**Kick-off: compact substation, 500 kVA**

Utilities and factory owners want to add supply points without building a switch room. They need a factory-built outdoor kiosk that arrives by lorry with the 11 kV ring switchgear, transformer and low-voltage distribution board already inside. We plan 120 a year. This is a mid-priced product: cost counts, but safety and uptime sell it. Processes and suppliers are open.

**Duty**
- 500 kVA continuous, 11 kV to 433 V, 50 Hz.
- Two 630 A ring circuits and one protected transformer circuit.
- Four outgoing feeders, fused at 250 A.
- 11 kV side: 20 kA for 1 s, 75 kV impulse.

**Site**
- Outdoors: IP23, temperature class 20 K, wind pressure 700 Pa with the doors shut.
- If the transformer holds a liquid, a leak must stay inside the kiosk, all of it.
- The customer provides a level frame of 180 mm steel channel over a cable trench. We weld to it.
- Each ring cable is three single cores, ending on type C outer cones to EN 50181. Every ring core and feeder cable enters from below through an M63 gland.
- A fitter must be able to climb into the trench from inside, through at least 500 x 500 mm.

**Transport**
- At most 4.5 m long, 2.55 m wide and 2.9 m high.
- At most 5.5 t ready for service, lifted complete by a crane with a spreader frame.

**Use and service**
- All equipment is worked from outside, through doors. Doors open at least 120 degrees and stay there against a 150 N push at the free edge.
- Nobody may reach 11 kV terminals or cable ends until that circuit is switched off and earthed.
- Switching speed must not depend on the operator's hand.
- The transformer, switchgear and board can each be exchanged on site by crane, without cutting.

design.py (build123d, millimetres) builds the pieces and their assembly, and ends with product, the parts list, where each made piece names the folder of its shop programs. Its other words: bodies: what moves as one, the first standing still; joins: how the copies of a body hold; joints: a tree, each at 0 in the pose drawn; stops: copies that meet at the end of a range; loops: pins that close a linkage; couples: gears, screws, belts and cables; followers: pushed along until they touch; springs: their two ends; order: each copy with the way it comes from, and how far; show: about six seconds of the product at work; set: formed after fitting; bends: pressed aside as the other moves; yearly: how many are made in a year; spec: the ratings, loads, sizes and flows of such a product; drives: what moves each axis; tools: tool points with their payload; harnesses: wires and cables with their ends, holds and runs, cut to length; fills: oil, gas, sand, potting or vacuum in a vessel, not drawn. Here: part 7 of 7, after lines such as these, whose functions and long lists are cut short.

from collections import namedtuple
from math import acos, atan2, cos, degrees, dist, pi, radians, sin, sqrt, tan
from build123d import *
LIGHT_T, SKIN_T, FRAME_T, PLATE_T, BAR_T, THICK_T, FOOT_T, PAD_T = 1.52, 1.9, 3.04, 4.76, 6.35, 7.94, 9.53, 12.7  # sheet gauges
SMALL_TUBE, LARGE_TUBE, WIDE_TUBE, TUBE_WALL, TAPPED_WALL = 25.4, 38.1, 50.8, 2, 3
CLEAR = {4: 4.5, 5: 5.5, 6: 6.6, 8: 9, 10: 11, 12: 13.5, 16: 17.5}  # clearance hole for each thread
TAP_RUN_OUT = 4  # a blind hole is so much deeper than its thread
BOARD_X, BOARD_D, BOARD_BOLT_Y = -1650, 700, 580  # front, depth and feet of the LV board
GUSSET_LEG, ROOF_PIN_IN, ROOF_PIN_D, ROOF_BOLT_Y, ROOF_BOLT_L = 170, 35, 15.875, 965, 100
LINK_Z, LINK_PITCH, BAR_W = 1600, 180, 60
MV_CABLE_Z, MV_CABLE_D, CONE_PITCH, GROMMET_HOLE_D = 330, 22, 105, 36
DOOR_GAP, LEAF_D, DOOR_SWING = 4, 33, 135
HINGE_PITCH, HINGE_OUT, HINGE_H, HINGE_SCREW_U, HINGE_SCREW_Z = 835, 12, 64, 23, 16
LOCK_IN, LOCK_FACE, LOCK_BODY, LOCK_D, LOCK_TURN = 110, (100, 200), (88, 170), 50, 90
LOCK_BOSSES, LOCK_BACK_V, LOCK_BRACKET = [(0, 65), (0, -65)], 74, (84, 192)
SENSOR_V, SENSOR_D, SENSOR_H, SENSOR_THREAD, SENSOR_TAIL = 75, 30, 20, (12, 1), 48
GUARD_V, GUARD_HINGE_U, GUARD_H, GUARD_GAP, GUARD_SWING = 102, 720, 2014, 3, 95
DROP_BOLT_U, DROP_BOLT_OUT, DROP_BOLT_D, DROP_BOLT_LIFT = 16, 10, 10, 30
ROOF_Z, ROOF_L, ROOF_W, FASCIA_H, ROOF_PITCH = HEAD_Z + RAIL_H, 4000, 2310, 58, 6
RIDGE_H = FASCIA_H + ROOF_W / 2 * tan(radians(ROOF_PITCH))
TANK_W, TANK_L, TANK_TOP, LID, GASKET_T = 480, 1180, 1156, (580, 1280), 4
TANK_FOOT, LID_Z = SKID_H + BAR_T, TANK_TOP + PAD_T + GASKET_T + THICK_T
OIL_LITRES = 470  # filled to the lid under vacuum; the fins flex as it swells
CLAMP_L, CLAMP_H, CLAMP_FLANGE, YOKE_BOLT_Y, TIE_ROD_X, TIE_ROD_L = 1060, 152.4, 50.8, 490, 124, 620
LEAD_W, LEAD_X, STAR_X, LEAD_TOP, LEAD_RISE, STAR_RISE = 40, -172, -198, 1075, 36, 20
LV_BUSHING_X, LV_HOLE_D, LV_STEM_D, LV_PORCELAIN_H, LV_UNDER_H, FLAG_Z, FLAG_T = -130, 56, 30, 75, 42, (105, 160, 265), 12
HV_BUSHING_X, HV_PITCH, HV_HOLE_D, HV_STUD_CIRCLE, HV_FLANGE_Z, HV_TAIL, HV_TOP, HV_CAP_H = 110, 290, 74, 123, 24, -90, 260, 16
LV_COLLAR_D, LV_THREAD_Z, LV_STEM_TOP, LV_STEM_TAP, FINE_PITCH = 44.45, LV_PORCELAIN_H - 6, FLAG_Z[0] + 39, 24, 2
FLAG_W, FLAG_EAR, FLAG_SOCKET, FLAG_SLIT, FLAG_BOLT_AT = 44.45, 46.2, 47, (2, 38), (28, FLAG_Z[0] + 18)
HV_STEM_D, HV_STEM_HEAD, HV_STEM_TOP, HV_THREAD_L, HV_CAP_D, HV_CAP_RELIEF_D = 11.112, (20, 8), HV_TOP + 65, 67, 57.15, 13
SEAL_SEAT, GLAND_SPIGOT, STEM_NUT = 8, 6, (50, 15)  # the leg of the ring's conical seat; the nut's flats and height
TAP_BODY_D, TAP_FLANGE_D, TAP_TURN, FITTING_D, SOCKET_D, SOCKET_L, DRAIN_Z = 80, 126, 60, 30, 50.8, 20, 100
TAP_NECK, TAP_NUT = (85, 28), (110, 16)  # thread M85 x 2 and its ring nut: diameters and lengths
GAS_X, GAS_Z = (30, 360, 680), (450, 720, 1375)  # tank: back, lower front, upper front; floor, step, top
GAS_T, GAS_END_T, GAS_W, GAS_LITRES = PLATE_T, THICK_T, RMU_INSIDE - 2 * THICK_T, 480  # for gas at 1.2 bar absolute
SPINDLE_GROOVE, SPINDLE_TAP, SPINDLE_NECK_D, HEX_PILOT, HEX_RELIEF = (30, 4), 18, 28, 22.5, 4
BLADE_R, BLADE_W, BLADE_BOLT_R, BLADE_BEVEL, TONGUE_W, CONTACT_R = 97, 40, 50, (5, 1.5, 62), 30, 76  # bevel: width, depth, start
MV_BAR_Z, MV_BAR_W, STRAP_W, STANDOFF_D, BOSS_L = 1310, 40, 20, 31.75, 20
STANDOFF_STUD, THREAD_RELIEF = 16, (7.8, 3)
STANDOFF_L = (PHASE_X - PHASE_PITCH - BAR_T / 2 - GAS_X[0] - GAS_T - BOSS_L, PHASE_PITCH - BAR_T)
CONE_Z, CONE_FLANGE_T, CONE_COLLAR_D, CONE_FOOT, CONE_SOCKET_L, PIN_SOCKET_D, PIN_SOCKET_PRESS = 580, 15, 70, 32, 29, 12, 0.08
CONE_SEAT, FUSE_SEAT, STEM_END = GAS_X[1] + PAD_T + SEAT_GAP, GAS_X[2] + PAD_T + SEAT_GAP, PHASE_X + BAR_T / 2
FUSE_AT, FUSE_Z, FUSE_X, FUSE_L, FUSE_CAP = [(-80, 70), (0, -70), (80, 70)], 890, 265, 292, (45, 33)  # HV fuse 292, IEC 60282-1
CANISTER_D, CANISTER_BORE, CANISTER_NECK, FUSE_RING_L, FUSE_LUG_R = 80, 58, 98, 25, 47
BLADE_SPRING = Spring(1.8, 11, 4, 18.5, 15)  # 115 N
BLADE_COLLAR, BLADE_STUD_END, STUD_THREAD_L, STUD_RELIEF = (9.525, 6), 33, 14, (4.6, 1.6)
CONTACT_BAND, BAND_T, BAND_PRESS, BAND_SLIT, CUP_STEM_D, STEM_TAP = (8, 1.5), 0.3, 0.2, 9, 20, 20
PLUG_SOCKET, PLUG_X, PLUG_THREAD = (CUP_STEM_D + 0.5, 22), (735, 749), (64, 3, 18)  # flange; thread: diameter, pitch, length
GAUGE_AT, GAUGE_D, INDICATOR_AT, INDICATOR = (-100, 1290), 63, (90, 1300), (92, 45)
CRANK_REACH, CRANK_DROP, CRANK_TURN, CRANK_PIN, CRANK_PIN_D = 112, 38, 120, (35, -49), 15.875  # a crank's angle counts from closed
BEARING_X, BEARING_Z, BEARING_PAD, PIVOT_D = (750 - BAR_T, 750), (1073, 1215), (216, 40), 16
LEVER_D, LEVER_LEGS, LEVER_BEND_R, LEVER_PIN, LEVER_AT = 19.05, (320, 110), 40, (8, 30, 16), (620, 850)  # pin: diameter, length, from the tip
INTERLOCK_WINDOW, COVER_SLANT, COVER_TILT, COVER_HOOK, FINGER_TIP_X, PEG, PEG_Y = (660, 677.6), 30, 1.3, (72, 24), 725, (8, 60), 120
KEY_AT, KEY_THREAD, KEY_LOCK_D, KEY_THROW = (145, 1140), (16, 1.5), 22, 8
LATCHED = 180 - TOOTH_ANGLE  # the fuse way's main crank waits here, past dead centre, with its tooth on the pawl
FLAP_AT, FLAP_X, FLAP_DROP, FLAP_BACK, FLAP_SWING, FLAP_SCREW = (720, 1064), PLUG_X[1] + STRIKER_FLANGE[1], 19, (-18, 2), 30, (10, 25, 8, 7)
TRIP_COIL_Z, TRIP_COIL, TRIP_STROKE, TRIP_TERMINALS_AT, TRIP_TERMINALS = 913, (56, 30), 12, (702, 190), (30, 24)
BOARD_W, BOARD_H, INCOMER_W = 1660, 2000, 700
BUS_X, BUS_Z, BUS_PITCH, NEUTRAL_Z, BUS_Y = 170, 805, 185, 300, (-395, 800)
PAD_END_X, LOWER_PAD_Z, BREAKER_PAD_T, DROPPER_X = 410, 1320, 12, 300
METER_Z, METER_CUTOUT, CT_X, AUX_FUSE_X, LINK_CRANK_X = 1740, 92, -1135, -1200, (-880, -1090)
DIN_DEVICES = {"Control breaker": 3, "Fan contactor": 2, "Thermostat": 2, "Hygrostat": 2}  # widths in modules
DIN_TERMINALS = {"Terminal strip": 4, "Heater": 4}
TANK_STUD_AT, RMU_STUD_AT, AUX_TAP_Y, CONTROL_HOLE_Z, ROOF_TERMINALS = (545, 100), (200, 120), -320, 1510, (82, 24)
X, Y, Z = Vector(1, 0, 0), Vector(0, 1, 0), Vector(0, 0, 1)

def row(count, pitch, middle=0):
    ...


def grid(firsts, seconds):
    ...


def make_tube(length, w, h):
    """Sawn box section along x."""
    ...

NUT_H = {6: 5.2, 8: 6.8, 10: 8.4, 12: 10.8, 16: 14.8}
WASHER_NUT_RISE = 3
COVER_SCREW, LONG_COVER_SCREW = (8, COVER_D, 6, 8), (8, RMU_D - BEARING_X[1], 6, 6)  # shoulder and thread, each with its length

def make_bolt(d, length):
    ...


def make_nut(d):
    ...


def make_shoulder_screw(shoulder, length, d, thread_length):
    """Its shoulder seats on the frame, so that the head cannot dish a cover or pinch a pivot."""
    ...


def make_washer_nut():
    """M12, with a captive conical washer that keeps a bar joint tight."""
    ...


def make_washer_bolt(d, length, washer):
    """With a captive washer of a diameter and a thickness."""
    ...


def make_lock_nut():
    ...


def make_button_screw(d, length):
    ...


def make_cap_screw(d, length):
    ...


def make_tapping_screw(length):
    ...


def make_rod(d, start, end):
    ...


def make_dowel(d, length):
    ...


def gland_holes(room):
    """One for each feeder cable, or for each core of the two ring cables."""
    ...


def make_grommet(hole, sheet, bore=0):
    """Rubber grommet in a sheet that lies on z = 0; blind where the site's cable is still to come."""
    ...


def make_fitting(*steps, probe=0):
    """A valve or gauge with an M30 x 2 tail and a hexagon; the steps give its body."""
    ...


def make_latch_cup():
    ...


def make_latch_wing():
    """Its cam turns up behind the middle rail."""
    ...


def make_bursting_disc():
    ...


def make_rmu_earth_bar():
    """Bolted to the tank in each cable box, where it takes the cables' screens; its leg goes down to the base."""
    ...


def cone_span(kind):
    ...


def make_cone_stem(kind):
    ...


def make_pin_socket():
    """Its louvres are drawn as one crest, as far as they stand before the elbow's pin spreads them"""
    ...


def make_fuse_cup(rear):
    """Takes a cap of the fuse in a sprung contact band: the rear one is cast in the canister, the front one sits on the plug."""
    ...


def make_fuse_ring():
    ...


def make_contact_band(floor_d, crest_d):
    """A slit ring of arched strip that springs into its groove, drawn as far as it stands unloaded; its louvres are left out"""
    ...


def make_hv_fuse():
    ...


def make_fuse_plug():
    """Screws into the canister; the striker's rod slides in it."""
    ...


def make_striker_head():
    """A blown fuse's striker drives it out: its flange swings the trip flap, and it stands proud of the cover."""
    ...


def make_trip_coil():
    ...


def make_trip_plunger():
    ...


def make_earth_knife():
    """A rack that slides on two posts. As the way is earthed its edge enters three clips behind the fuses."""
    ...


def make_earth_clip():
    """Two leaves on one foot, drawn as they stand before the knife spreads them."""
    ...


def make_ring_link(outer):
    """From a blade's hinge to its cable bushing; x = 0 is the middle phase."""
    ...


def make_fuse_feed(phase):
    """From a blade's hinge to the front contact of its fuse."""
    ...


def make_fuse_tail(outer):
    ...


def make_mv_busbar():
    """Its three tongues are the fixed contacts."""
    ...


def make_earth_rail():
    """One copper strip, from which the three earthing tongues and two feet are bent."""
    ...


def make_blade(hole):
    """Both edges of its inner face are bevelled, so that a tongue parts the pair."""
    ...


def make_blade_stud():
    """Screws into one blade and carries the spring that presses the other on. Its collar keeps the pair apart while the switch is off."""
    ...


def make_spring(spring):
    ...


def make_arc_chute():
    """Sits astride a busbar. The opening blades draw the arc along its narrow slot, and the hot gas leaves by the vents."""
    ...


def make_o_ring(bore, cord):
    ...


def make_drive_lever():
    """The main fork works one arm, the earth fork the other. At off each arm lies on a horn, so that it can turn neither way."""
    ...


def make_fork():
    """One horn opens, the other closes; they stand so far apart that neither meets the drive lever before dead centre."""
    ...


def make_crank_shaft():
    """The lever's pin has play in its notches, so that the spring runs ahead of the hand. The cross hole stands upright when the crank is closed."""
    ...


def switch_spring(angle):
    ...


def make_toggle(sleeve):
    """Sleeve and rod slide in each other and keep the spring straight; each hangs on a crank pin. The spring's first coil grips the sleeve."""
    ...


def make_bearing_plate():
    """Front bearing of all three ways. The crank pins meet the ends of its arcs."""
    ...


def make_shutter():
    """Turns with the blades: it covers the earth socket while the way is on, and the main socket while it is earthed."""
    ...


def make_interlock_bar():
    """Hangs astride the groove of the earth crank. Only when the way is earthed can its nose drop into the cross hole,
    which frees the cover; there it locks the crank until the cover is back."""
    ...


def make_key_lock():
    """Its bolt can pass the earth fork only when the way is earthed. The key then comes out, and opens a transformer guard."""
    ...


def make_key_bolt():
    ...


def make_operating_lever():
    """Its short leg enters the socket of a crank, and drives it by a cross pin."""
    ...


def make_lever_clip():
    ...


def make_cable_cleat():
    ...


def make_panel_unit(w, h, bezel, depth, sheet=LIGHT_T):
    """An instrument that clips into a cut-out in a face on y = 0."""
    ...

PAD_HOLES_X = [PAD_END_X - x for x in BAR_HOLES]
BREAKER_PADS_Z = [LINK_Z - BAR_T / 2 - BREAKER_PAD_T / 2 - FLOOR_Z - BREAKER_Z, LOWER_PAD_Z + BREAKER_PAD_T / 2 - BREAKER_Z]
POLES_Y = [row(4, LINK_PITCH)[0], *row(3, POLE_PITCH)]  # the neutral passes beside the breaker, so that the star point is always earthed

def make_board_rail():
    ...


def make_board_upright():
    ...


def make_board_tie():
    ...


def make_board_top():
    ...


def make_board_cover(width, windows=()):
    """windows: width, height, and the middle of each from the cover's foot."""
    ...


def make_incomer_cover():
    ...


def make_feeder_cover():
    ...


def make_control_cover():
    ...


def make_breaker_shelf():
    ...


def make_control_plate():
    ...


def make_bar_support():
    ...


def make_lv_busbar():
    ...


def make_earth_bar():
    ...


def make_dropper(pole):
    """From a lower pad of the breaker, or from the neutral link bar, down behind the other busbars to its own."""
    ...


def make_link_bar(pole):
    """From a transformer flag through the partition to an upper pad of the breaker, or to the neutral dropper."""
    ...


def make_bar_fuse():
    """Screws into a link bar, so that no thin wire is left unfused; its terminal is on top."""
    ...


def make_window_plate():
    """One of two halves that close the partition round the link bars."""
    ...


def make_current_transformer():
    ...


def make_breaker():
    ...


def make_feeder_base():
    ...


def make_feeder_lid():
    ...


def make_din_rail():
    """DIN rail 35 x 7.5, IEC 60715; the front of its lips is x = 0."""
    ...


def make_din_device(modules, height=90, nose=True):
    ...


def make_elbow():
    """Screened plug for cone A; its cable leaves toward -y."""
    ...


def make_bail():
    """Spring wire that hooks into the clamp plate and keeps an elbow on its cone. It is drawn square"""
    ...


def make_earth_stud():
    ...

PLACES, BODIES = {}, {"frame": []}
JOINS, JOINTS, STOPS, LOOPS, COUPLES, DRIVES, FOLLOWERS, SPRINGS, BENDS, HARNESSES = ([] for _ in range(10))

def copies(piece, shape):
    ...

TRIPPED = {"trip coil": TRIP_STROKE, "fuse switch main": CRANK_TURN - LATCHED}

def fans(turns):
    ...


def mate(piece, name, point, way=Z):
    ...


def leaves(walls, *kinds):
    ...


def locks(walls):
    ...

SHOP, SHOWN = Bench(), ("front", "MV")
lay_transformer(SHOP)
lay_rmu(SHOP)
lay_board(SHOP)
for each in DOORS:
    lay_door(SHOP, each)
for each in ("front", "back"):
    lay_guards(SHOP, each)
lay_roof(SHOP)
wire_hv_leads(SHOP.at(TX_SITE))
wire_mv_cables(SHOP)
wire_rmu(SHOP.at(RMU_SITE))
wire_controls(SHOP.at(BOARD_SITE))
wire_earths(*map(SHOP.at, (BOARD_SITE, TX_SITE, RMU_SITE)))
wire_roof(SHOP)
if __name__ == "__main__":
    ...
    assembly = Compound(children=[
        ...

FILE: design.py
        *copies("Fuse plug", make_fuse_plug()),  # Fuse plug
        *copies("Striker head", make_striker_head()),  # Striker head
        *copies("Cone A stem", make_cone_stem("A")),  # Cone A stem
        *copies("Cone C stem", make_cone_stem("C")),  # Cone C stem
        *copies("Rear fuse cup", make_fuse_cup(rear=True)),  # Rear fuse cup
        *copies("Front fuse cup", make_fuse_cup(rear=False)),  # Front fuse cup
        *copies("Fuse ring", make_fuse_ring()),  # Fuse ring
        *copies("Middle ring link", make_ring_link(outer=False)),  # Middle ring link
        *copies("Outer ring link", make_ring_link(outer=True)),  # Outer ring link
        *copies("Fuse feed A", make_fuse_feed(0)),  # Fuse feed A
        *copies("Fuse feed B", make_fuse_feed(1)),  # Fuse feed B
        *copies("Fuse feed C", make_fuse_feed(2)),  # Fuse feed C
        *copies("Middle fuse tail", make_fuse_tail(outer=False)),  # Middle fuse tail
        *copies("Outer fuse tail", make_fuse_tail(outer=True)),  # Outer fuse tail
        *copies("MV busbar", make_mv_busbar()),  # MV busbar
        *copies("Earth rail", make_earth_rail()),  # Earth rail
        *copies("Earth knife", make_earth_knife()),  # Earth knife
        *copies("Blade", make_blade(CLEAR[6])),  # Blade
        *copies("Tapped blade", make_blade(6)),  # Tapped blade
        *copies("Blade stud", make_blade_stud()),  # Blade stud
        *copies("RMU earth bar", make_rmu_earth_bar()),  # RMU earth bar
        *copies("Arc chute", make_arc_chute()),  # Arc chute
        *copies("Blade spring", make_spring(BLADE_SPRING)),  # Blade spring
        *copies("Switch spring", make_spring(switch_spring(0))),  # Switch spring
        *copies("Latched switch spring", make_spring(switch_spring(LATCHED))),  # Latched switch spring
        *copies("Crank shaft", make_crank_shaft()),  # Crank shaft
        *copies("Fork", make_fork()),  # Fork
        *copies("Crank pin", make_rod(CRANK_PIN_D, GAS_X[2] + PAD_T + 1, BEARING_X[1])),  # Crank pin
        *copies("Drive lever", make_drive_lever()),  # Drive lever
        *copies("Toggle sleeve", make_toggle(sleeve=True)),  # Toggle sleeve
        *copies("Toggle rod", make_toggle(sleeve=False)),  # Toggle rod
        *copies("Bearing plate", make_bearing_plate()),  # Bearing plate
        *copies("Interlock bar", make_interlock_bar()),  # Interlock bar
        *copies("Operating lever", make_operating_lever()),  # Operating lever
        *copies("Shutter", make_shutter()),  # Shutter
        *copies("Bursting disc", make_bursting_disc()),  # Bursting disc
        *copies("Gas gauge", make_fitting((22, 60), (GAUGE_D, 92))),  # Gas gauge
        *copies("O-ring", make_o_ring(SPINDLE_GROOVE[0], 3)),  # O-ring
        *copies("HV fuse", make_hv_fuse()),  # HV fuse
        *copies("Cap contact band", make_contact_band(FUSE_CAP[0] + 2 * CONTACT_BAND[1], FUSE_CAP[0] - 2 * BAND_PRESS)),  # Cap contact band
        *copies("Ring contact band", make_contact_band(CANISTER_BORE - 2 * CONTACT_BAND[1], CANISTER_BORE + 2 * BAND_PRESS)),  # Ring contact band
        *copies("Earth clip", make_earth_clip()),  # Earth clip
        *copies("Pin socket", make_pin_socket()),  # Pin socket
        *copies("Elbow", make_elbow()),  # Elbow
        *copies("Bail", make_bail()),  # Bail
        *copies("Cable cleat", make_cable_cleat()),  # Cable cleat
        *copies("Trip coil", make_trip_coil()),  # Trip coil
        *copies("Trip plunger", make_trip_plunger()),  # Trip plunger
        *copies("Trip terminals", make_panel_unit(*TRIP_TERMINALS, 4, 30, SKIN_T)),  # Trip terminals
        *copies("Voltage indicator", make_panel_unit(*INDICATOR, 4, 40, SKIN_T)),  # Voltage indicator
        *copies("Key lock", make_key_lock()),  # Key lock
        *copies("Key bolt", make_key_bolt()),  # Key bolt
        *copies("Latch cup", make_latch_cup()),  # Latch cup
        *copies("Latch wing", make_latch_wing()),  # Latch wing
        *copies("Lever clip", make_lever_clip()),  # Lever clip
        *copies("Cover peg", make_dowel(*PEG)),  # Cover peg
        *copies("Lever pin", make_dowel(*LEVER_PIN[:2])),  # Lever pin
        # LV board
        *copies("Board rail", make_board_rail()),  # Board rail
        *copies("Board upright", make_board_upright()),  # Board upright
        *copies("Board back upright", make_tube(BOARD_H - 2 * LARGE_TUBE, LARGE_TUBE, LARGE_TUBE)),  # Board back upright
        *copies("Board tie", make_board_tie()),  # Board tie
        *copies("Breaker shelf", make_breaker_shelf()),  # Breaker shelf
        *copies("Board top", make_board_top()),  # Board top
        *copies("Board side cover", make_board_cover(BOARD_D)),  # Board side cover
        *copies("Incomer cover", make_incomer_cover()),  # Incomer cover
        *copies("Feeder cover", make_feeder_cover()),  # Feeder cover
        *copies("Control cover", make_control_cover()),  # Control cover
        *copies("Control plate", make_control_plate()),  # Control plate
        *copies("Bar support", make_bar_support()),  # Bar support
        *copies("Window plate", make_window_plate()),  # Window plate
        *copies("Link bar", make_link_bar(0)),  # Link bar
        *copies("Link bar L1", make_link_bar(1)),  # Link bar L1
        *copies("Link bar L2", make_link_bar(2)),  # Link bar L2
        *copies("Link bar L3", make_link_bar(3)),  # Link bar L3
        *copies("Dropper N", make_dropper(0)),  # Dropper N
        *copies("Dropper L1", make_dropper(1)),  # Dropper L1
        *copies("Dropper L2", make_dropper(2)),  # Dropper L2
        *copies("Dropper L3", make_dropper(3)),  # Dropper L3
        *copies("LV busbar", make_lv_busbar()),  # LV busbar
        *copies("Earth bar", make_earth_bar()),  # Earth bar
        *copies("Breaker", make_breaker()),  # Breaker
        *copies("Feeder base", make_feeder_base()),  # Feeder base
        *copies("Feeder lid", make_feeder_lid()),  # Feeder lid
        *copies("Current transformer", make_current_transformer()),  # Current transformer
        *copies("Bar fuse", make_bar_fuse()),  # Bar fuse
        *copies("Meter", make_panel_unit(METER_CUTOUT, METER_CUTOUT, 4, 60)),  # Meter
        *copies("DIN rail", make_din_rail()),  # DIN rail
        *copies("Control breaker", make_din_device(DIN_DEVICES["Control breaker"])),  # Control breaker
        *copies("Fan contactor", make_din_device(DIN_DEVICES["Fan contactor"])),  # Fan contactor
        *copies("Thermostat", make_din_device(DIN_DEVICES["Thermostat"])),  # Thermostat
        *copies("Hygrostat", make_din_device(DIN_DEVICES["Hygrostat"])),  # Hygrostat
        *copies("Terminal strip", make_din_device(DIN_TERMINALS["Terminal strip"], 60, nose=False)),  # Terminal strip
        *copies("Heater", make_din_device(DIN_TERMINALS["Heater"], 140, nose=False)),  # Heater
        *copies("Roof terminals", make_panel_unit(*ROOF_TERMINALS, 4, 30)),  # Roof terminals
        *copies("Plate grommet", make_grommet(GROMMET_HOLE_D, SKIN_T, MV_CABLE_D)),  # Plate grommet
        # Fasteners
        *copies("Bolt M6x12", make_bolt(6, 12)),  # Bolt M6x12
        *copies("Washer bolt M6", make_washer_bolt(6, 16, (18, 1.6))),  # Washer bolt M6
        *copies("Bolt M8x12", make_bolt(8, 12)),  # Bolt M8x12
        *copies("Bolt M8x16", make_bolt(8, 16)),  # Bolt M8x16
        *copies("Bolt M8x35", make_bolt(8, 35)),  # Bolt M8x35
        *copies("Bolt M10x16", make_bolt(10, 16)),  # Bolt M10x16
        *copies("Bolt M10x20", make_bolt(10, 20)),  # Bolt M10x20
        *copies("Bolt M10x25", make_bolt(10, 25)),  # Bolt M10x25
        *copies("Bolt M10x45", make_bolt(10, 45)),  # Bolt M10x45
        *copies("Bolt M10x80", make_bolt(10, 80)),  # Bolt M10x80
        *copies("Bolt M12x12", make_bolt(12, 12)),  # Bolt M12x12
        *copies("Bolt M12x16", make_bolt(12, 16)),  # Bolt M12x16
        *copies("Bolt M12x20", make_bolt(12, 20)),  # Bolt M12x20
        *copies("Bolt M12x25", make_bolt(12, 25)),  # Bolt M12x25
        *copies("Bolt M12x35", make_bolt(12, 35)),  # Bolt M12x35
        *copies("Washer bolt M12", make_washer_bolt(12, 20, (29, WASHER_NUT_RISE))),  # Washer bolt M12
        *copies("Bolt M16x220", make_bolt(16, 220)),  # Bolt M16x220
        *copies("Button screw M6x12", make_button_screw(6, 12)),  # Button screw M6x12
        *copies("Button screw M8x12", make_button_screw(8, 12)),  # Button screw M8x12
        *copies("Cap screw M10x16", make_cap_screw(10, 16)),  # Cap screw M10x16
        *copies("Tapping screw", make_tapping_screw(13)),  # Tapping screw
        *copies("Long tapping screw", make_tapping_screw(19)),  # Long tapping screw
        *copies("Cover screw", make_shoulder_screw(*COVER_SCREW)),  # Cover screw
        *copies("Long cover screw", make_shoulder_screw(*LONG_COVER_SCREW)),  # Long cover screw
        *copies("Flap screw", make_shoulder_screw(*FLAP_SCREW)),  # Flap screw
        *copies("Lock nut M6", make_lock_nut()),  # Lock nut M6
        *copies("Nut M10", make_nut(10)),  # Nut M10
        *copies("Nut M12", make_nut(12)),  # Nut M12
        *copies("Nut M16", make_nut(16)),  # Nut M16
        *copies("Washer nut M12", make_washer_nut()),  # Washer nut M12
        *copies("Earth stud", make_earth_stud()),  # Earth stud
    ])

STEEL, SHEET, GALVANISED, STAINLESS, COPPER = "mild steel S235", "steel DC01", "galvanised steel DX51D", "stainless steel 304", "copper ETP"
BRASS, TURNING_STEEL, CASE_STEEL, CORE_STEEL = "brass C360", "free-cutting steel 11SMnPb30", "case-hardening steel 16MnCr5", "grain-oriented electrical steel"
BLACK, RED, GREEN, PURPLE, GREY, PALE = "#262626 paint", "#a50808 paint", "#058a0a paint", "#800880 paint", "#808080 paint", "#bcbcbc paint"
ZINC, BRIGHT, TIN, SILVER, RUBBER = "zinc steel", "stainless steel", "tin", "silver", "black rubber"
PAPER, GLAZE, RESIN, LAMINATE, DEVICE = "#b08a50 plastic", "#5a2418 plastic", "#8a3420 plastic", "#b5b878 plastic", "light grey plastic"
COARSE_PITCH = {4: 0.7, 6: 1, 8: 1.25, 10: 1.5, 12: 1.75, 16: 2}


def thread(d, start, run, male=False, pitch=None):
    return {"male": male, "d": d, "pitch": pitch or COARSE_PITCH[d], "from": list(start), "to": list(Vector(*start) + run)}


def made(folder, material, finish, *threads):
    return {"folder": folder, "material": material, "finish": finish, **({"threads": threads} if threads else {})}


def bought(name, material, finish, grams, *threads, **more):
    return {"bought": name, "material": material, "finish": finish, "grams": grams, **({"threads": threads} if threads else {}), **more}


def standard(name):
    return {"bought": name}


def shoulder_screw(size, grams):
    shoulder, length, d, thread_length = size
    return bought(f"low head shoulder screw {shoulder} x {length}, M{d}", STAINLESS, BRIGHT, grams, thread(d, (0, 0, -length), -Z * thread_length, True))


def standoff_threads(length):
    return thread(10, (0, 0, -STANDOFF_STUD), Z * (STANDOFF_STUD - THREAD_RELIEF[1]), male=True), thread(10, (0, 0, length), -Z * STEM_TAP)


def plug_thread(male):
    d, pitch, length = PLUG_THREAD
    return thread(d, (0, 0, PLUG_X[0] - length), Z * (length - male * TAP_RUN_OUT), male, pitch)


FITTING_THREAD = thread(FITTING_D, (0, 0, 0), -Z * 16, male=True, pitch=2)
BREAKER_THREADS = [thread(12, (x, y, z - BREAKER_PAD_T / 2), Z * BREAKER_PAD_T) for x, y in grid(PAD_HOLES_X, POLES_Y[1:]) for z in BREAKER_PADS_Z]

product = {
    "name": "Compact substation",
    "yearly": 120,
    "pieces": {
        # Base and floors
        "Base side rail": made("base_side_rail", STEEL, BLACK),
        "Base end rail": made("base_end_rail", STEEL, BLACK),
        "Board bearer": made("board_bearer", STEEL, BLACK),
        "Earth bearer": made("earth_bearer", STEEL, BLACK),
        "Partition bearer": made("partition_bearer", STEEL, BLACK),
        "Transformer bearer": made("transformer_bearer", STEEL, BLACK),
        "RMU bearer": made("rmu_bearer", STEEL, BLACK),
        "Sump sheet": made("sump_sheet", SHEET, BLACK),
        "Lifting pin": made("lifting_pin", "structural steel S355", BLACK),
        "Pin plate": made("pin_plate", STEEL, BLACK),
        "Earth pad": made("earth_pad", STAINLESS, BRIGHT),
        "Transformer floor": made("transformer_floor", GALVANISED, ZINC),
        "LV floor": made("lv_floor", GALVANISED, ZINC),
        "MV floor": made("mv_floor", GALVANISED, ZINC),
        "Manhole cover": made("manhole_cover", STEEL, ZINC),
        "Grip": made("grip", STEEL, ZINC),
        "LV gland plate": made("lv_gland_plate", "aluminium 5052-H32", "aluminium"),
        "MV gland plate": made("mv_gland_plate", "aluminium 5052-H32", "aluminium"),
        # Frame and partitions
        "Front long sill": made("front_long_sill", STEEL, RED),
        "Front short sill": made("front_short_sill", STEEL, RED),
        "Back long sill": made("back_long_sill", STEEL, RED),
        "Back short sill": made("back_short_sill", STEEL, RED),
        "End sill": made("end_sill", STEEL, RED),
        "Front long head": made("front_long_head", STEEL, RED),
        "Front short head": made("front_short_head", STEEL, RED),
        "Back long head": made("back_long_head", STEEL, RED),
        "Back short head": made("back_short_head", STEEL, RED),
        "End head": made("end_head", STEEL, RED),
        "Gusset": made("gusset", STEEL, RED),
        "Partition beam": made("partition_beam", STEEL, PURPLE),
        "Corner post": made("corner_post", STEEL, GREEN),
        "Mid post": made("mid_post", STEEL, GREEN),
        "Corner post plate": made("corner_post_plate", STEEL, GREEN),
        "Mid post plate": made("mid_post_plate", STEEL, GREEN),
        "LV partition left": made("lv_partition_left", SHEET, PALE),
        "LV partition right": made("lv_partition_right", SHEET, PALE),
        "MV partition left": made("mv_partition_left", SHEET, PALE),
        "MV partition right": made("mv_partition_right", SHEET, PALE),
        "Long mullion": made("long_mullion", SHEET, PALE),
        "Lower mullion": made("lower_mullion", SHEET, PALE),
        "Upper mullion": made("upper_mullion", SHEET, PALE),
        "Cable bracket": made("cable_bracket", STEEL, PALE),
        "Blind grommet": bought("blind grommet for hole M63", "rubber EPDM", RUBBER, 35),
        "Partition blank": bought("blind grommet for hole M63 in 1.5 mm sheet", "rubber EPDM", RUBBER, 30),
        "Cable grommet": bought("cable grommet 36 x 22", "rubber EPDM", RUBBER, 9),
        "Beam grommet": bought("cable grommet 36 x 22 for 3 mm sheet", "rubber EPDM", RUBBER, 10),
        # Doors, locks and guards
        "Leaf 760 lap": made("leaf_760_lap", SHEET, GREY),
        "Leaf 760 right": made("leaf_760_right", SHEET, GREY),
        "Leaf 800 left": made("leaf_800_left", SHEET, GREY),
        "Leaf 800 right": made("leaf_800_right", SHEET, GREY),
        "Leaf 960 lap": made("leaf_960_lap", SHEET, GREY),
        "Leaf 960 left": made("leaf_960_left", SHEET, GREY),
        "Leaf 960 right": made("leaf_960_right", SHEET, GREY),
        "Stiffener 760": made("stiffener_760", SHEET, GREY),
        "Stiffener 800": made("stiffener_800", SHEET, GREY),
        "Stiffener 960": made("stiffener_960", SHEET, GREY),
        "Lap strip": made("lap_strip", SHEET, GREY),
        "Document pocket": made("document_pocket", SHEET, GREY),
        "Striker": made("striker", SHEET, GREY),
        "Rod guide": made("rod_guide", STEEL, GREY),
        "Stay rail left": made("stay_rail_left", STEEL, GREY),
        "Stay rail right": made("stay_rail_right", STEEL, GREY),
        "Stay arm": made("stay_arm", STEEL, ZINC),
        "Stay pin": made("stay_pin", STEEL, ZINC),
        "Stay pivot": {**made("stay_pivot", STAINLESS, BRIGHT), "set": True},
        "Door seal 760": bought("clip-on sponge bulb seal, 5.8 m", "rubber EPDM", RUBBER, 580),
        "Door seal 760 lap": bought("clip-on sponge bulb seal, 3.6 m", "rubber EPDM", RUBBER, 360),
        "Door seal 800": bought("clip-on sponge bulb seal, 5.9 m", "rubber EPDM", RUBBER, 590),
        "Door seal 960": bought("clip-on sponge bulb seal, 6.2 m", "rubber EPDM", RUBBER, 620),
        "Door seal 960 lap": bought("clip-on sponge bulb seal, 4 m", "rubber EPDM", RUBBER, 400),
        "Hinge base": bought("180 degree surface hinge, rear fixing M8", "zinc", BLACK, 160, thread(8, (HINGE_SCREW_U, HINGE_OUT, HINGE_SCREW_Z), -Y * 11)),
        "Hinge flap": bought("180 degree surface hinge, rear fixing M8", "zinc", BLACK, 140, thread(8, (-HINGE_SCREW_U, HINGE_OUT, HINGE_SCREW_Z), -Y * 11)),
        "Lock pan": bought("recessed padlockable T-handle with detent and rod cam", "zinc", BLACK, 750, *[thread(6, (u, LOCK_BACK_V, z), -Y * 14) for u, z in LOCK_BOSSES]),
        "Lock handle": bought("recessed padlockable T-handle with detent and rod cam", "zinc", "chrome", 240),
        "Lock rod": made("lock_rod", "structural steel S355", ZINC),
        "Lock bracket": made("lock_bracket", GALVANISED, ZINC),
        "Door sensor": bought("inductive door switch M12 x 1, two-wire, 230 V 0.3 A", "PBT-GF30", "black plastic", 60, thread(SENSOR_THREAD[0], (0, 0, 0), -Z * SENSOR_TAIL, True, SENSOR_THREAD[1])),
        "Guard post": made("guard_post", STEEL, PALE),
        "Guard threshold": made("guard_threshold", STEEL, PALE),
        "Guard header": made("guard_header", STEEL, PALE),
        "Guard stop": made("guard_stop", STEEL, PALE),
        "Guard stile": made("guard_stile", STEEL, PALE),
        "Guard rail": made("guard_rail", STEEL, PALE),
        "Guard tab": made("guard_tab", STEEL, PALE),
        "Guard flag": made("guard_flag", STEEL, PALE),
        "Guard mesh": bought("welded wire mesh 25.4 x 76.2 x 3, cut to size", STEEL, BLACK, 4100),
        "Guard hinge base": bought("weld-on hinge 64", STEEL, PALE, 130),
        "Guard hinge flap": bought("weld-on hinge 64", STEEL, PALE, 110),
        "Drop bolt case": bought("weld-on drop bolt 10 with trapped-key lock", STAINLESS, BRIGHT, 700),
        "Drop bolt": bought("weld-on drop bolt 10 with trapped-key lock", STAINLESS, BRIGHT, 220),
        # Roof and fans
        "Roof lug": made("roof_lug", STEEL, RED),
        "Eave": made("eave", SHEET, GREY),
        "Gable": made("gable", SHEET, GREY),
        "Middle ceiling": made("middle_ceiling", SHEET, GREY),
        "End ceiling": made("end_ceiling", SHEET, GREY),
        "Truss web": made("truss_web", SHEET, GREY),
        "Middle roof skin": made("middle_roof_skin", SHEET, GREY),
        "End roof skin": made("end_roof_skin", SHEET, GREY),
        "Seam cap": made("seam_cap", SHEET, GREY),
        "Sleeve seam cap": made("sleeve_seam_cap", SHEET, GREY),
        "Long rib": made("long_rib", STEEL, GREY),
        "Cross rib": made("cross_rib", STEEL, GREY),
        "Inner rib": made("inner_rib", STEEL, GREY),
        "Outer rib": made("outer_rib", STEEL, GREY),
        "Truss tie": made("truss_tie", STEEL, GREY),
        "Rafter": made("rafter", STEEL, GREY),
        "Middle purlin": made("middle_purlin", STEEL, GREY),
        "End purlin": made("end_purlin", STEEL, GREY),
        "Roof pin": made("roof_pin", STEEL, GREY),
        "Roof sleeve": made("roof_sleeve", STEEL, GREY),
        "Roof bolt": bought("hexagon screw M12 x 100 with captive sealing washer", STAINLESS, BRIGHT, 105, thread(12, (0, 0, 0), -Z * ROOF_BOLT_L, True)),
        "Fan case": bought("axial plate fan 330 with guards and external-rotor motor, 230 V 90 W", GALVANISED, "dark grey paint", 3300),
        "Fan rotor": bought("axial plate fan 330 with guards and external-rotor motor, 230 V 90 W", GALVANISED, BLACK, 1300),
        "Lamp": bought("LED batten lamp 230 V 10 W", "PC V0", "white plastic", 300),
        # Transformer
        "Skid": made("skid", STEEL, PALE),
        "Tank floor": made("tank_floor", STEEL, PALE),
        "Tank side": made("tank_side", STEEL, PALE),
        "Tank end": made("tank_end", STEEL, PALE),
        "Tank drain end": made("tank_drain_end", STEEL, PALE),
        "Tank belt": made("tank_belt", STEEL, PALE),
        "Tank rim": made("tank_rim", STEEL, PALE),
        "Tank lid": made("tank_lid", STEEL, PALE),
        "Lid insert": made("lid_insert", STAINLESS, PALE),
        "Lifting lug": made("lifting_lug", STEEL, PALE),
        "Hanger": made("hanger", STEEL, PALE),
        "Side fin strap": made("side_fin_strap", STEEL, PALE),
        "End fin strap": made("end_fin_strap", STEEL, PALE),
        "Side fin wall": made("side_fin_wall", SHEET, PALE),
        "End fin wall": made("end_fin_wall", SHEET, PALE),
        "Lid gasket": made("lid_gasket", "rubber NBR", RUBBER),
        "LV gasket": made("lv_gasket", "rubber NBR", RUBBER),
        "HV gasket": made("hv_gasket", "rubber NBR", RUBBER),
        "Pipe socket": made("pipe_socket", STAINLESS, BRIGHT, thread(FITTING_D, (0, 0, 0), Z * SOCKET_L, pitch=FINE_PITCH)),
        "Yoke": made("yoke", CORE_STEEL, "steel"),
        "Outer limb": made("outer_limb", CORE_STEEL, "steel"),
        "Middle limb": made("middle_limb", CORE_STEEL, "steel"),
        "Yoke clamp": made("yoke_clamp", STEEL, PALE),
        "Core foot": made("core_foot", "densified wood", "beech"),
        "Coil block": made("coil_block", "densified wood", "beech"),
        "Lead cleat": made("lead_cleat", "densified wood", "beech"),
        "Coil former": made("coil_former", "insulation winding", PAPER),
        "Coil barrier": made("coil_barrier", "insulation winding", PAPER),
        "Phase barrier": made("phase_barrier", "laminated pressboard", PAPER),
        "LV winding": made("lv_winding", "copper winding", "copper"),
        "HV winding": made("hv_winding", "copper winding", "copper"),
        "Duct strip": bought("pressboard ladder duct strip 6 mm", "laminated pressboard", PAPER, 600),
        "Phase lead A": made("phase_lead_a", COPPER, "copper"),
        "Phase lead B": made("phase_lead_b", COPPER, "copper"),
        "Phase lead C": made("phase_lead_c", COPPER, "copper"),
        "Star lead": made("star_lead", COPPER, "copper"),
        "LV porcelain": made("lv_porcelain", "porcelain", GLAZE),
        "LV under porcelain": made("lv_under_porcelain", "porcelain", GLAZE),
        "HV porcelain": made("hv_porcelain", "porcelain", GLAZE),

        "LV stem": made("lv_stem", COPPER, TIN, thread(LV_STEM_D, (0, 0, LV_STEM_TOP), Z * (LV_THREAD_Z - LV_STEM_TOP), True, FINE_PITCH), thread(12, (0, 0, LEAD_TOP - LID_Z), Z * LV_STEM_TAP)),
        "Flag": made("flag", BRASS, TIN, thread(LV_STEM_D, (0, 0, FLAG_Z[0]), Z * (FLAG_SOCKET - TAP_RUN_OUT), pitch=FINE_PITCH), thread(10, (-FLAG_W / 2, *FLAG_BOLT_AT), X * (FLAG_W - FLAG_SLIT[0]) / 2)),
        "HV stem": made("hv_stem", "brass C260", TIN, thread(12, (0, 0, HV_STEM_TOP), -Z * HV_THREAD_L, True)),
        "HV cap": made("hv_cap", BRASS, "brass", thread(12, (0, 0, 0), Z * HV_CAP_H)),
        "Bushing clamp": made("bushing_clamp", STAINLESS, BRIGHT),
        "LV stem seal": bought("O-ring 28 x 6 NBR", "rubber NBR", RUBBER, 4),
        "HV stem seal": bought("O-ring 9.5 x 6 NBR", "rubber NBR", RUBBER, 2),
        "Stem nut": made("stem_nut", BRASS, "brass", thread(LV_STEM_D, (0, 0, -GLAND_SPIGOT), Z * (GLAND_SPIGOT + STEM_NUT[1]), pitch=FINE_PITCH)),
        "Bushing stud": bought("weld stud M10 x 50", STEEL, ZINC, 28, thread(10, (0, 0, 0), -Z * 30, True)),
        "Tie rod": bought("threaded rod M12 x 620, 8.8", "bolt steel 23MnB4", "blackened steel", 450, thread(12, (0, 0, 0), -Z * TIE_ROD_L, True)),
        "Drain valve": bought("oil drain valve DIN 42551 with cap, M30 x 2", BRASS, "brass", 600, FITTING_THREAD),
        "Relief valve": bought("pressure relief valve 0.3 bar, M30 x 2", BRASS, "brass", 450, FITTING_THREAD),
        "Filler": bought("oil filling pipe with level indicator and cap, M30 x 2", STEEL, PALE, 550, FITTING_THREAD),
        "Thermometer": bought("dial oil thermometer 0 to 120 C with fan and trip contacts 230 V 2 A, M30 x 2", STAINLESS, BRIGHT, 650, FITTING_THREAD),
        "Tap switch": bought("off-circuit tap switch 12 kV 30 A, five steps, with detent and seal", "PBT-GF30", "black plastic", 1300, thread(TAP_NECK[0], (0, 0, 0), -Z * TAP_NECK[1], True, FINE_PITCH)),
        "Tap nut": bought("slotted ring nut M85 x 2 for the tap switch", "PBT-GF30", "black plastic", 90, thread(TAP_NECK[0], (0, 0, 0), Z * TAP_NUT[1], pitch=FINE_PITCH)),
        "Tap knob": bought("off-circuit tap switch 12 kV 30 A, five steps, with detent and seal", "PBT-GF30", "#c0281e plastic", 120),
        "Termination": bought("indoor cable termination 12 kV, 50 mm2, with lug M12", "silicone HTV", RESIN, 300),
        # Ring main unit
        "RMU left wall": made("rmu_left_wall", SHEET, PALE),
        "RMU right wall": made("rmu_right_wall", SHEET, PALE),
        "RMU hood": made("rmu_hood", SHEET, PALE),
        "RMU divider": made("rmu_divider", SHEET, PALE),
        "RMU side cover": made("rmu_side_cover", SHEET, PALE),
        "Cable cover": made("cable_cover", SHEET, PALE),
        "Fuse cover": made("fuse_cover", SHEET, PALE),
        "Ring fascia": made("ring_fascia", SHEET, PALE),
        "Fuse fascia": made("fuse_fascia", SHEET, PALE),
        "Hasp": made("hasp", SHEET, PALE),
        "RMU bottom rail": made("rmu_bottom_rail", STEEL, PALE),
        "RMU middle rail": made("rmu_middle_rail", STEEL, PALE),
        "RMU top rail": made("rmu_top_rail", STEEL, PALE),
        "Cleat rail": made("cleat_rail", STEEL, PALE),
        "Cover finger": made("cover_finger", STEEL, PALE),
        "Gas tank front": made("gas_tank_front", STAINLESS, BRIGHT),
        "Gas tank back": made("gas_tank_back", STAINLESS, BRIGHT),
        "Gas tank end": made("gas_tank_end", STAINLESS, BRIGHT),
        "Gas tank lid": made("gas_tank_lid", STAINLESS, BRIGHT),
        "Gas tank rib": made("gas_tank_rib", STAINLESS, BRIGHT),
        "Front rib": made("front_rib", STAINLESS, BRIGHT),
        "Lid rib": made("lid_rib", STAINLESS, BRIGHT),
        "Vent duct": made("vent_duct", STAINLESS, BRIGHT),
        "Cone pad": made("cone_pad", STAINLESS, BRIGHT),
        "Cone clamp": made("cone_clamp", STAINLESS, BRIGHT),
        "Canister pad": made("canister_pad", STAINLESS, BRIGHT),
        "Canister clamp": made("canister_clamp", STAINLESS, BRIGHT),
        "Bearing pad": made("bearing_pad", STAINLESS, BRIGHT),
        "Rear bush": made("rear_bush", STAINLESS, BRIGHT),
        "Stop pillar": made("stop_pillar", STAINLESS, BRIGHT),
        "Short guide post": made("short_guide_post", STAINLESS, BRIGHT),
        "Long guide post": made("long_guide_post", STAINLESS, BRIGHT),
        "Switch spindle": made("switch_spindle", STAINLESS, BRIGHT),
        "Knife sector": made("knife_sector", STAINLESS, BRIGHT),
        "Trip flap": made("trip_flap", STAINLESS, BRIGHT),
        "Trip knob": made("trip_knob", STAINLESS, BRIGHT),
        "Standoff boss": made("standoff_boss", STAINLESS, BRIGHT, thread(10, (0, 0, 0), Z * BOSS_L)),
        "Short standoff": made("short_standoff", "G10 laminate", LAMINATE, *standoff_threads(STANDOFF_L[0])),
        "Long standoff": made("long_standoff", "G10 laminate", LAMINATE, *standoff_threads(STANDOFF_L[1])),
        "Switch shaft": made("switch_shaft", "G10 laminate", LAMINATE),
        "Link comb": made("link_comb", "G10 laminate", LAMINATE),
        "Front bush": made("front_bush", "phosphor bronze", "bronze"),
        "Cone gasket": made("cone_gasket", "rubber EPDM", RUBBER),
        "Canister gasket": made("canister_gasket", "rubber EPDM", RUBBER),
        "Cone A bushing": made("cone_a_bushing", "cast epoxy", RESIN),
        "Cone C bushing": made("cone_c_bushing", "cast epoxy", RESIN),
        "Fuse canister": made("fuse_canister", "cast epoxy", RESIN, plug_thread(False)),
        "Fuse plug": made("fuse_plug", "PA6 cast", DEVICE, plug_thread(True)),
        "Striker head": made("striker_head", "PA6 cast", DEVICE),
        "Cone A stem": made("cone_a_stem", COPPER, SILVER),
        "Cone C stem": made("cone_c_stem", COPPER, SILVER, thread(16, (0, 0, cone_span("C")[1]), -Z * CONE_SOCKET_L), thread(10, (0, 0, STEM_END), Z * STEM_TAP)),
        "Rear fuse cup": made("rear_fuse_cup", BRASS, SILVER),
        "Front fuse cup": made("front_fuse_cup", BRASS, SILVER),
        "Fuse ring": made("fuse_ring", BRASS, SILVER),
        "Middle ring link": made("middle_ring_link", COPPER, SILVER),
        "Outer ring link": made("outer_ring_link", COPPER, SILVER),
        "Fuse feed A": made("fuse_feed_a", COPPER, SILVER),
        "Fuse feed B": made("fuse_feed_b", COPPER, SILVER),
        "Fuse feed C": made("fuse_feed_c", COPPER, SILVER),
        "Middle fuse tail": made("middle_fuse_tail", COPPER, SILVER),
        "Outer fuse tail": made("outer_fuse_tail", COPPER, SILVER),
        "MV busbar": made("mv_busbar", COPPER, SILVER),
        "Earth rail": made("earth_rail", COPPER, SILVER),
        "Earth knife": made("earth_knife", COPPER, SILVER),
        "Blade": made("blade", COPPER, SILVER),
        "Tapped blade": made("tapped_blade", COPPER, SILVER, thread(6, (0, BLADE_BOLT_R, -PLATE_T / 2), Z * PLATE_T)),
        "Blade stud": made("blade_stud", "stainless steel 303", BRIGHT, thread(6, (0, 0, -BAR_T / 2 - PLATE_T - 1), Z * (PLATE_T + 1 - STUD_RELIEF[1]), True), thread(6, (0, 0, BLADE_STUD_END), -Z * STUD_THREAD_L, True)),
        "RMU earth bar": made("rmu_earth_bar", COPPER, TIN),
        "Arc chute": made("arc_chute", "ceramic steatite", "white plastic"),
        "Blade spring": made("blade_spring", "spring steel", "blackened steel"),
        "Switch spring": made("switch_spring", "spring steel", "blackened steel"),
        "Latched switch spring": made("latched_switch_spring", "spring steel", "blackened steel"),
        "Crank shaft": made("crank_shaft", CASE_STEEL, "blackened steel"),
        "Fork": made("fork", CASE_STEEL, "blackened steel"),
        "Crank pin": made("crank_pin", CASE_STEEL, "blackened steel"),
        "Drive lever": made("drive_lever", "steel C45", "blackened steel"),
        "Toggle sleeve": made("toggle_sleeve", TURNING_STEEL, "blackened steel"),
        "Toggle rod": made("toggle_rod", TURNING_STEEL, "blackened steel"),
        "Bearing plate": made("bearing_plate", STEEL, ZINC),
        "Interlock bar": made("interlock_bar", STEEL, ZINC),
        "Operating lever": made("operating_lever", STEEL, ZINC),
        "Shutter": made("shutter", STEEL, RED),
        "Bursting disc": bought("weld-in bursting disc DN100, 0.8 bar", STAINLESS, BRIGHT, 500),
        "Gas gauge": bought("gas density gauge 63 with filling valve, M30 x 2", STAINLESS, BRIGHT, 450, FITTING_THREAD),
        "O-ring": bought("O-ring 30 x 3 EPDM", "rubber EPDM", RUBBER, 1),
        "HV fuse": bought("HV fuse 292 with striker, 12 kV 50 A", "porcelain", GLAZE, 1600),
        "Cap contact band": bought("louvred contact band for a pin of 45, silvered", "beryllium copper", SILVER, 3, flexible=True),
        "Ring contact band": bought("louvred contact band for a bore of 58, silvered", "beryllium copper", SILVER, 4, flexible=True),
        "Earth clip": bought("spring contact clip for a 6.35 knife, silvered", "beryllium copper", SILVER, 35, flexible=True),
        "Pin socket": bought("louvred contact socket for a 7.9 pin, 250 A", "beryllium copper", SILVER, 17),
        "Elbow": bought("screened elbow connector for cone A, 12 kV 250 A", "rubber EPDM", RUBBER, 750),
        "Bail": bought("spring wire bail clip for an elbow connector", "stainless spring steel 301", BRIGHT, 22, flexible=True),
        "Cable cleat": bought("split cable cleat for three cores of 38", "PA6-GF30 V0", "black plastic", 420),
        "Trip coil": bought("push solenoid 230 V 110 VA, stroke 12, with cut-off contact", STEEL, ZINC, 420, thread(8, (0, 0, 0), -Z * 8, True)),
        "Trip plunger": bought("push solenoid 230 V 110 VA, stroke 12, with cut-off contact", STEEL, ZINC, 17),
        "Trip terminals": bought("feed-through terminal block, 2 x 4 mm2", "PA6 V0", DEVICE, 25),
        "Voltage indicator": bought("capacitive voltage indicator 12 kV, three phases", "PC V0", "black plastic", 150),
        "Key lock": bought("trapped-key plunger lock M16 x 1.5", BRASS, "chrome", 110, thread(KEY_THREAD[0], (0, 0, 0), -Z * BAR_T, True, KEY_THREAD[1])),
        "Key bolt": bought("trapped-key plunger lock M16 x 1.5", STAINLESS, BRIGHT, 55),
        "Latch cup": bought("snap-in quarter-turn wing latch with detent", "PA6-GF30", "black plastic", 20),
        "Latch wing": bought("snap-in quarter-turn wing latch with detent", "zinc", "chrome", 60),
        "Lever clip": bought("self-adhesive tool clip 19", "PA6", "black plastic", 7),
        "Cover peg": standard("ISO2338 8x60"),
        "Lever pin": standard("ISO2338 8x30"),
        # LV board
        "Board rail": made("board_rail", STEEL, PALE),
        "Board upright": made("board_upright", STEEL, PALE),
        "Board back upright": made("board_back_upright", STEEL, PALE),
        "Board tie": made("board_tie", STEEL, PALE),
        "Breaker shelf": made("breaker_shelf", STEEL, PALE),
        "Board top": made("board_top", SHEET, PALE),
        "Board side cover": made("board_side_cover", SHEET, PALE),
        "Incomer cover": made("incomer_cover", SHEET, PALE),
        "Feeder cover": made("feeder_cover", SHEET, PALE),
        "Control cover": made("control_cover", SHEET, PALE),
        "Control plate": made("control_plate", SHEET, PALE),
        "Bar support": made("bar_support", "GPO-3 laminate", RESIN),
        "Window plate": made("window_plate", "GPO-3 laminate", RESIN),
        "Link bar": made("link_bar", COPPER, TIN),
        "Link bar L1": made("link_bar_l1", COPPER, TIN),
        "Link bar L2": made("link_bar_l2", COPPER, TIN),
        "Link bar L3": made("link_bar_l3", COPPER, TIN),
        "Dropper N": made("dropper_n", COPPER, TIN),
        "Dropper L1": made("dropper_l1", COPPER, TIN),
        "Dropper L2": made("dropper_l2", COPPER, TIN),
        "Dropper L3": made("dropper_l3", COPPER, TIN),
        "LV busbar": made("lv_busbar", COPPER, TIN),
        "Earth bar": made("earth_bar", COPPER, "copper"),
        "Breaker": bought("air circuit breaker, fixed, 3 poles, 690 V 800 A 42 kA, with shunt trip 230 V", "BMC", "dark grey plastic", 41000, *BREAKER_THREADS),
        "Feeder base": bought("NH2 fuse switch strip, 690 V 400 A, with three fuses of 250 A", "PA6-GF30 V0", "dark grey plastic", 4200, *[thread(12, (0, 0, z), -X * 25) for z in row(3, BUS_PITCH)]),
        "Feeder lid": bought("NH2 fuse switch strip, 690 V 400 A, with three fuses of 250 A", "PA6-GF30 V0", DEVICE, 2400),
        "Current transformer": bought("current transformer 800/5 A with clamp for bar 60x10", "PC V0", "black plastic", 400),
        "Bar fuse": bought("bar-mounted fuse holder M8 with fuse 14 x 51, gG 16 A, 500 V 120 kA", "PA6-GF30 V0", "black plastic", 70, thread(8, (0, 0, 0), -Z * 8, True)),
        "Meter": bought("multifunction meter 96, 3 x 433 V, 5 A", "PC V0", "black plastic", 350),
        "DIN rail": bought("slotted DIN rail 35 x 7.5 x 250", GALVANISED, ZINC, 80),
        "Control breaker": bought("miniature circuit breaker, 3 poles, 440 V 6 A 25 kA", "PA6 V0", DEVICE, 360),
        "Fan contactor": bought("modular contactor 25 A, coil 230 V 2 W", "PA6 V0", DEVICE, 220),
        "Thermostat": bought("rail thermostat 0 to 60 C, 250 V 10 A", "PA6 V0", DEVICE, 90),
        "Hygrostat": bought("rail hygrostat 250 V 5 A", "PA6 V0", DEVICE, 90),
        "Terminal strip": bought("rail terminals, 12 x 4 mm2, with bridges", "PA6 V0", DEVICE, 130),
        "Heater": bought("touch-safe PTC cabinet heater 230 V 60 W with thermal cut-out", "PPS-GF40", "black plastic", 300),
        "Roof terminals": bought("feed-through terminal block, 8 x 4 mm2", "PA6 V0", DEVICE, 70),
        "Plate grommet": bought("cable grommet 36 x 22 for 2 mm sheet", "rubber EPDM", RUBBER, 9),
        # Fasteners
        "Bolt M6x12": standard("ISO4017 M6x12"),
        "Washer bolt M6": bought("hexagon screw M6 x 16 with captive wide washer", "bolt steel 23MnB4", ZINC, 9, thread(6, (0, 0, 0), -Z * 16, True)),
        "Bolt M8x12": standard("ISO4017 M8x12"),
        "Bolt M8x16": standard("ISO4017 M8x16"),
        "Bolt M8x35": standard("ISO4017 M8x35"),
        "Bolt M10x16": standard("ISO4017 M10x16"),
        "Bolt M10x20": standard("ISO4017 M10x20"),
        "Bolt M10x25": standard("ISO4017 M10x25"),
        "Bolt M10x45": standard("ISO4017 M10x45"),
        "Bolt M10x80": standard("ISO4017 M10x80"),
        "Bolt M12x12": standard("ISO4017 M12x12"),
        "Bolt M12x16": standard("ISO4017 M12x16"),
        "Bolt M12x20": standard("ISO4017 M12x20"),
        "Bolt M12x25": standard("ISO4017 M12x25"),
        "Bolt M12x35": standard("ISO4017 M12x35"),
        "Washer bolt M12": bought("hexagon screw M12 x 20 with captive conical washer", "bolt steel 23MnB4", ZINC, 45, thread(12, (0, 0, 0), -Z * 20, True)),
        "Bolt M16x220": standard("ISO4017 M16x220"),
        "Button screw M6x12": standard("ISO7380 M6x12"),
        "Button screw M8x12": standard("ISO7380 M8x12"),
        "Cap screw M10x16": standard("ISO4762 M10x16"),
        "Tapping screw": standard("TAPPING 4.8x13"),
        "Long tapping screw": standard("TAPPING 4.8x19"),
        "Cover screw": shoulder_screw(COVER_SCREW, 13),
        "Long cover screw": shoulder_screw(LONG_COVER_SCREW, 22),
        "Flap screw": shoulder_screw(FLAP_SCREW, 24),
        "Lock nut M6": standard("ISO7040 M6"),
        "Nut M10": standard("ISO4032 M10"),
        "Nut M12": standard("ISO4032 M12"),
        "Nut M16": standard("ISO4032 M16"),
        "Washer nut M12": bought("nut M12 with captive conical washer", "bolt steel 23MnB4", ZINC, 28, thread(12, (0, 0, WASHER_NUT_RISE), Z * NUT_H[12])),
        "Earth stud": bought("weld-on earth stud M8 with collar and nut", STAINLESS, BRIGHT, 30),
    },
    "bodies": BODIES,
    "joins": JOINS,
    "joints": JOINTS,
    "stops": STOPS,
    "loops": LOOPS,
    "couples": COUPLES,
    "followers": FOLLOWERS,
    "springs": SPRINGS,
    "bends": BENDS,
    "drives": DRIVES,
    "fills": [{"in": "Tank floor-1", "of": "mineral oil", "litres": OIL_LITRES}, {"in": "Gas tank front-1", "of": "SF6 gas", "litres": GAS_LITRES}],
    "spec": {
        "size": [ROOF_L, ROOF_W, round(ROOF_Z + RIDGE_H + 2 * SKIN_T)],
        "grams": 4650000,  # an estimate, with oil
        "volts": 11000, "amps": 630, "hz": 50, "ka": 20, "bil_kv": 75, "watts_lost": 6250, "cooling": "ONAN", "ip": "IP23", "hot": {"Heater-1": 80},
        "loads": [{"in": "Tank floor-1", "bar": 0.3}, {"in": "Gas tank front-1", "bar": 0.5}],  # the relief valve's setting; the gas when hot
        "mates": [
            mate("Cone C bushing", "cone C", (0, 0, cone_span("C")[0])),
            mate("Cone A bushing", "cone A", (0, 0, cone_span("A")[0])),
            ["HV fuse-1", "HV fuse 292"],
            mate("Tank lid", "tank hole 24/250", (HV_BUSHING_X, 0, 0)),
            mate("Lid insert", "tank hole 1/1250", (0, LINK_PITCH / 2, 0)),
            mate("HV porcelain", "bushing 24/250", (0, 0, GASKET_T), -Z),
            mate("LV porcelain", "bushing 1/1250", (0, 0, GASKET_T), -Z),
            ["Link bar-1", "bar end 60"],
            ["DIN rail-1", "DIN rail"],
            ["Control breaker-1", "DIN foot"],
            mate("Incomer cover", "cutout 96", (0, 0, METER_Z - BOARD_H / 2), -Y),
            mate("MV gland plate", "gland hole M63", (0, gland_holes("MV")[0], FRAME_T)),
            mate("LV gland plate", "gland hole M63", (0, gland_holes("LV")[0], FRAME_T)),
        ],
        "swap": {"pull": [0, 0, 1], "grip": "Lifting pin-1", "release": "cable and earth bolts", "live": False, "tools": True},
    },
    # Supplies and loads:
    # 11 kV, 630 A ring; 26 A through the fuse switch and the three MV cables to the transformer.
    # 433 V, 667 A from the transformer through link bars, breaker and busbars to four feeders of 250 A.
    # 250 V, 6 A a pole from the link bars through three fuses of 16 A and the control breaker, by the control wiring and the trunk under the ceiling:
    #   L1: contactor, four fans of 90 W. L2: eight door switches, four lamps of 10 W; hygrostat, heater of 60 W.
    #   L3: the thermostat or the oil thermometer works the contactor; the thermometer's second contact or either guard switch works
    #   the trip coil of the 11 kV fuse switch (110 VA) and the breaker's shunt trip. All three: the meter.
    # 5 A from each current transformer to the meter.
    "harnesses": HARNESSES,
    "order": SHOP.steps,
    "show": [
        {"move": {**dict.fromkeys(locks(SHOWN), LOCK_TURN), **fans(0.5)}, "seconds": 0.5},
        {"move": {**dict.fromkeys(leaves(SHOWN, "single", "pair"), DOOR_SWING), **fans(1.7)}, "seconds": 1.2},
        {"move": {**dict.fromkeys(leaves(SHOWN, "lap"), DOOR_SWING), "trip coil": TRIP_STROKE, **fans(2.7)}, "seconds": 1},
        {"move": {**TRIPPED, "ring switch 1 main": CRANK_TURN, "ring switch 2 main": CRANK_TURN, "ring switch 1 earth": 0, "ring switch 2 earth": 0, **fans(3.3)}, "seconds": 0.6},
        {"move": {**TRIPPED, "fuse switch earth": CRANK_TURN, "fuse switch cover latch": LOCK_TURN, **fans(3.9)}, "seconds": 0.6},
        {"move": {"guard key": KEY_THROW, "fuse switch cover": COVER_TILT, **fans(4.3)}, "seconds": 0.4},
        {"move": {"front guard bolt": DROP_BOLT_LIFT, **fans(4.6)}, "seconds": 0.3},
        {"move": {"front right guard": GUARD_SWING, **fans(5.3)}, "seconds": 0.7},
        {"move": {"front left guard": GUARD_SWING, "tap switch": TAP_TURN, **fans(6)}, "seconds": 0.7},
    ],
}
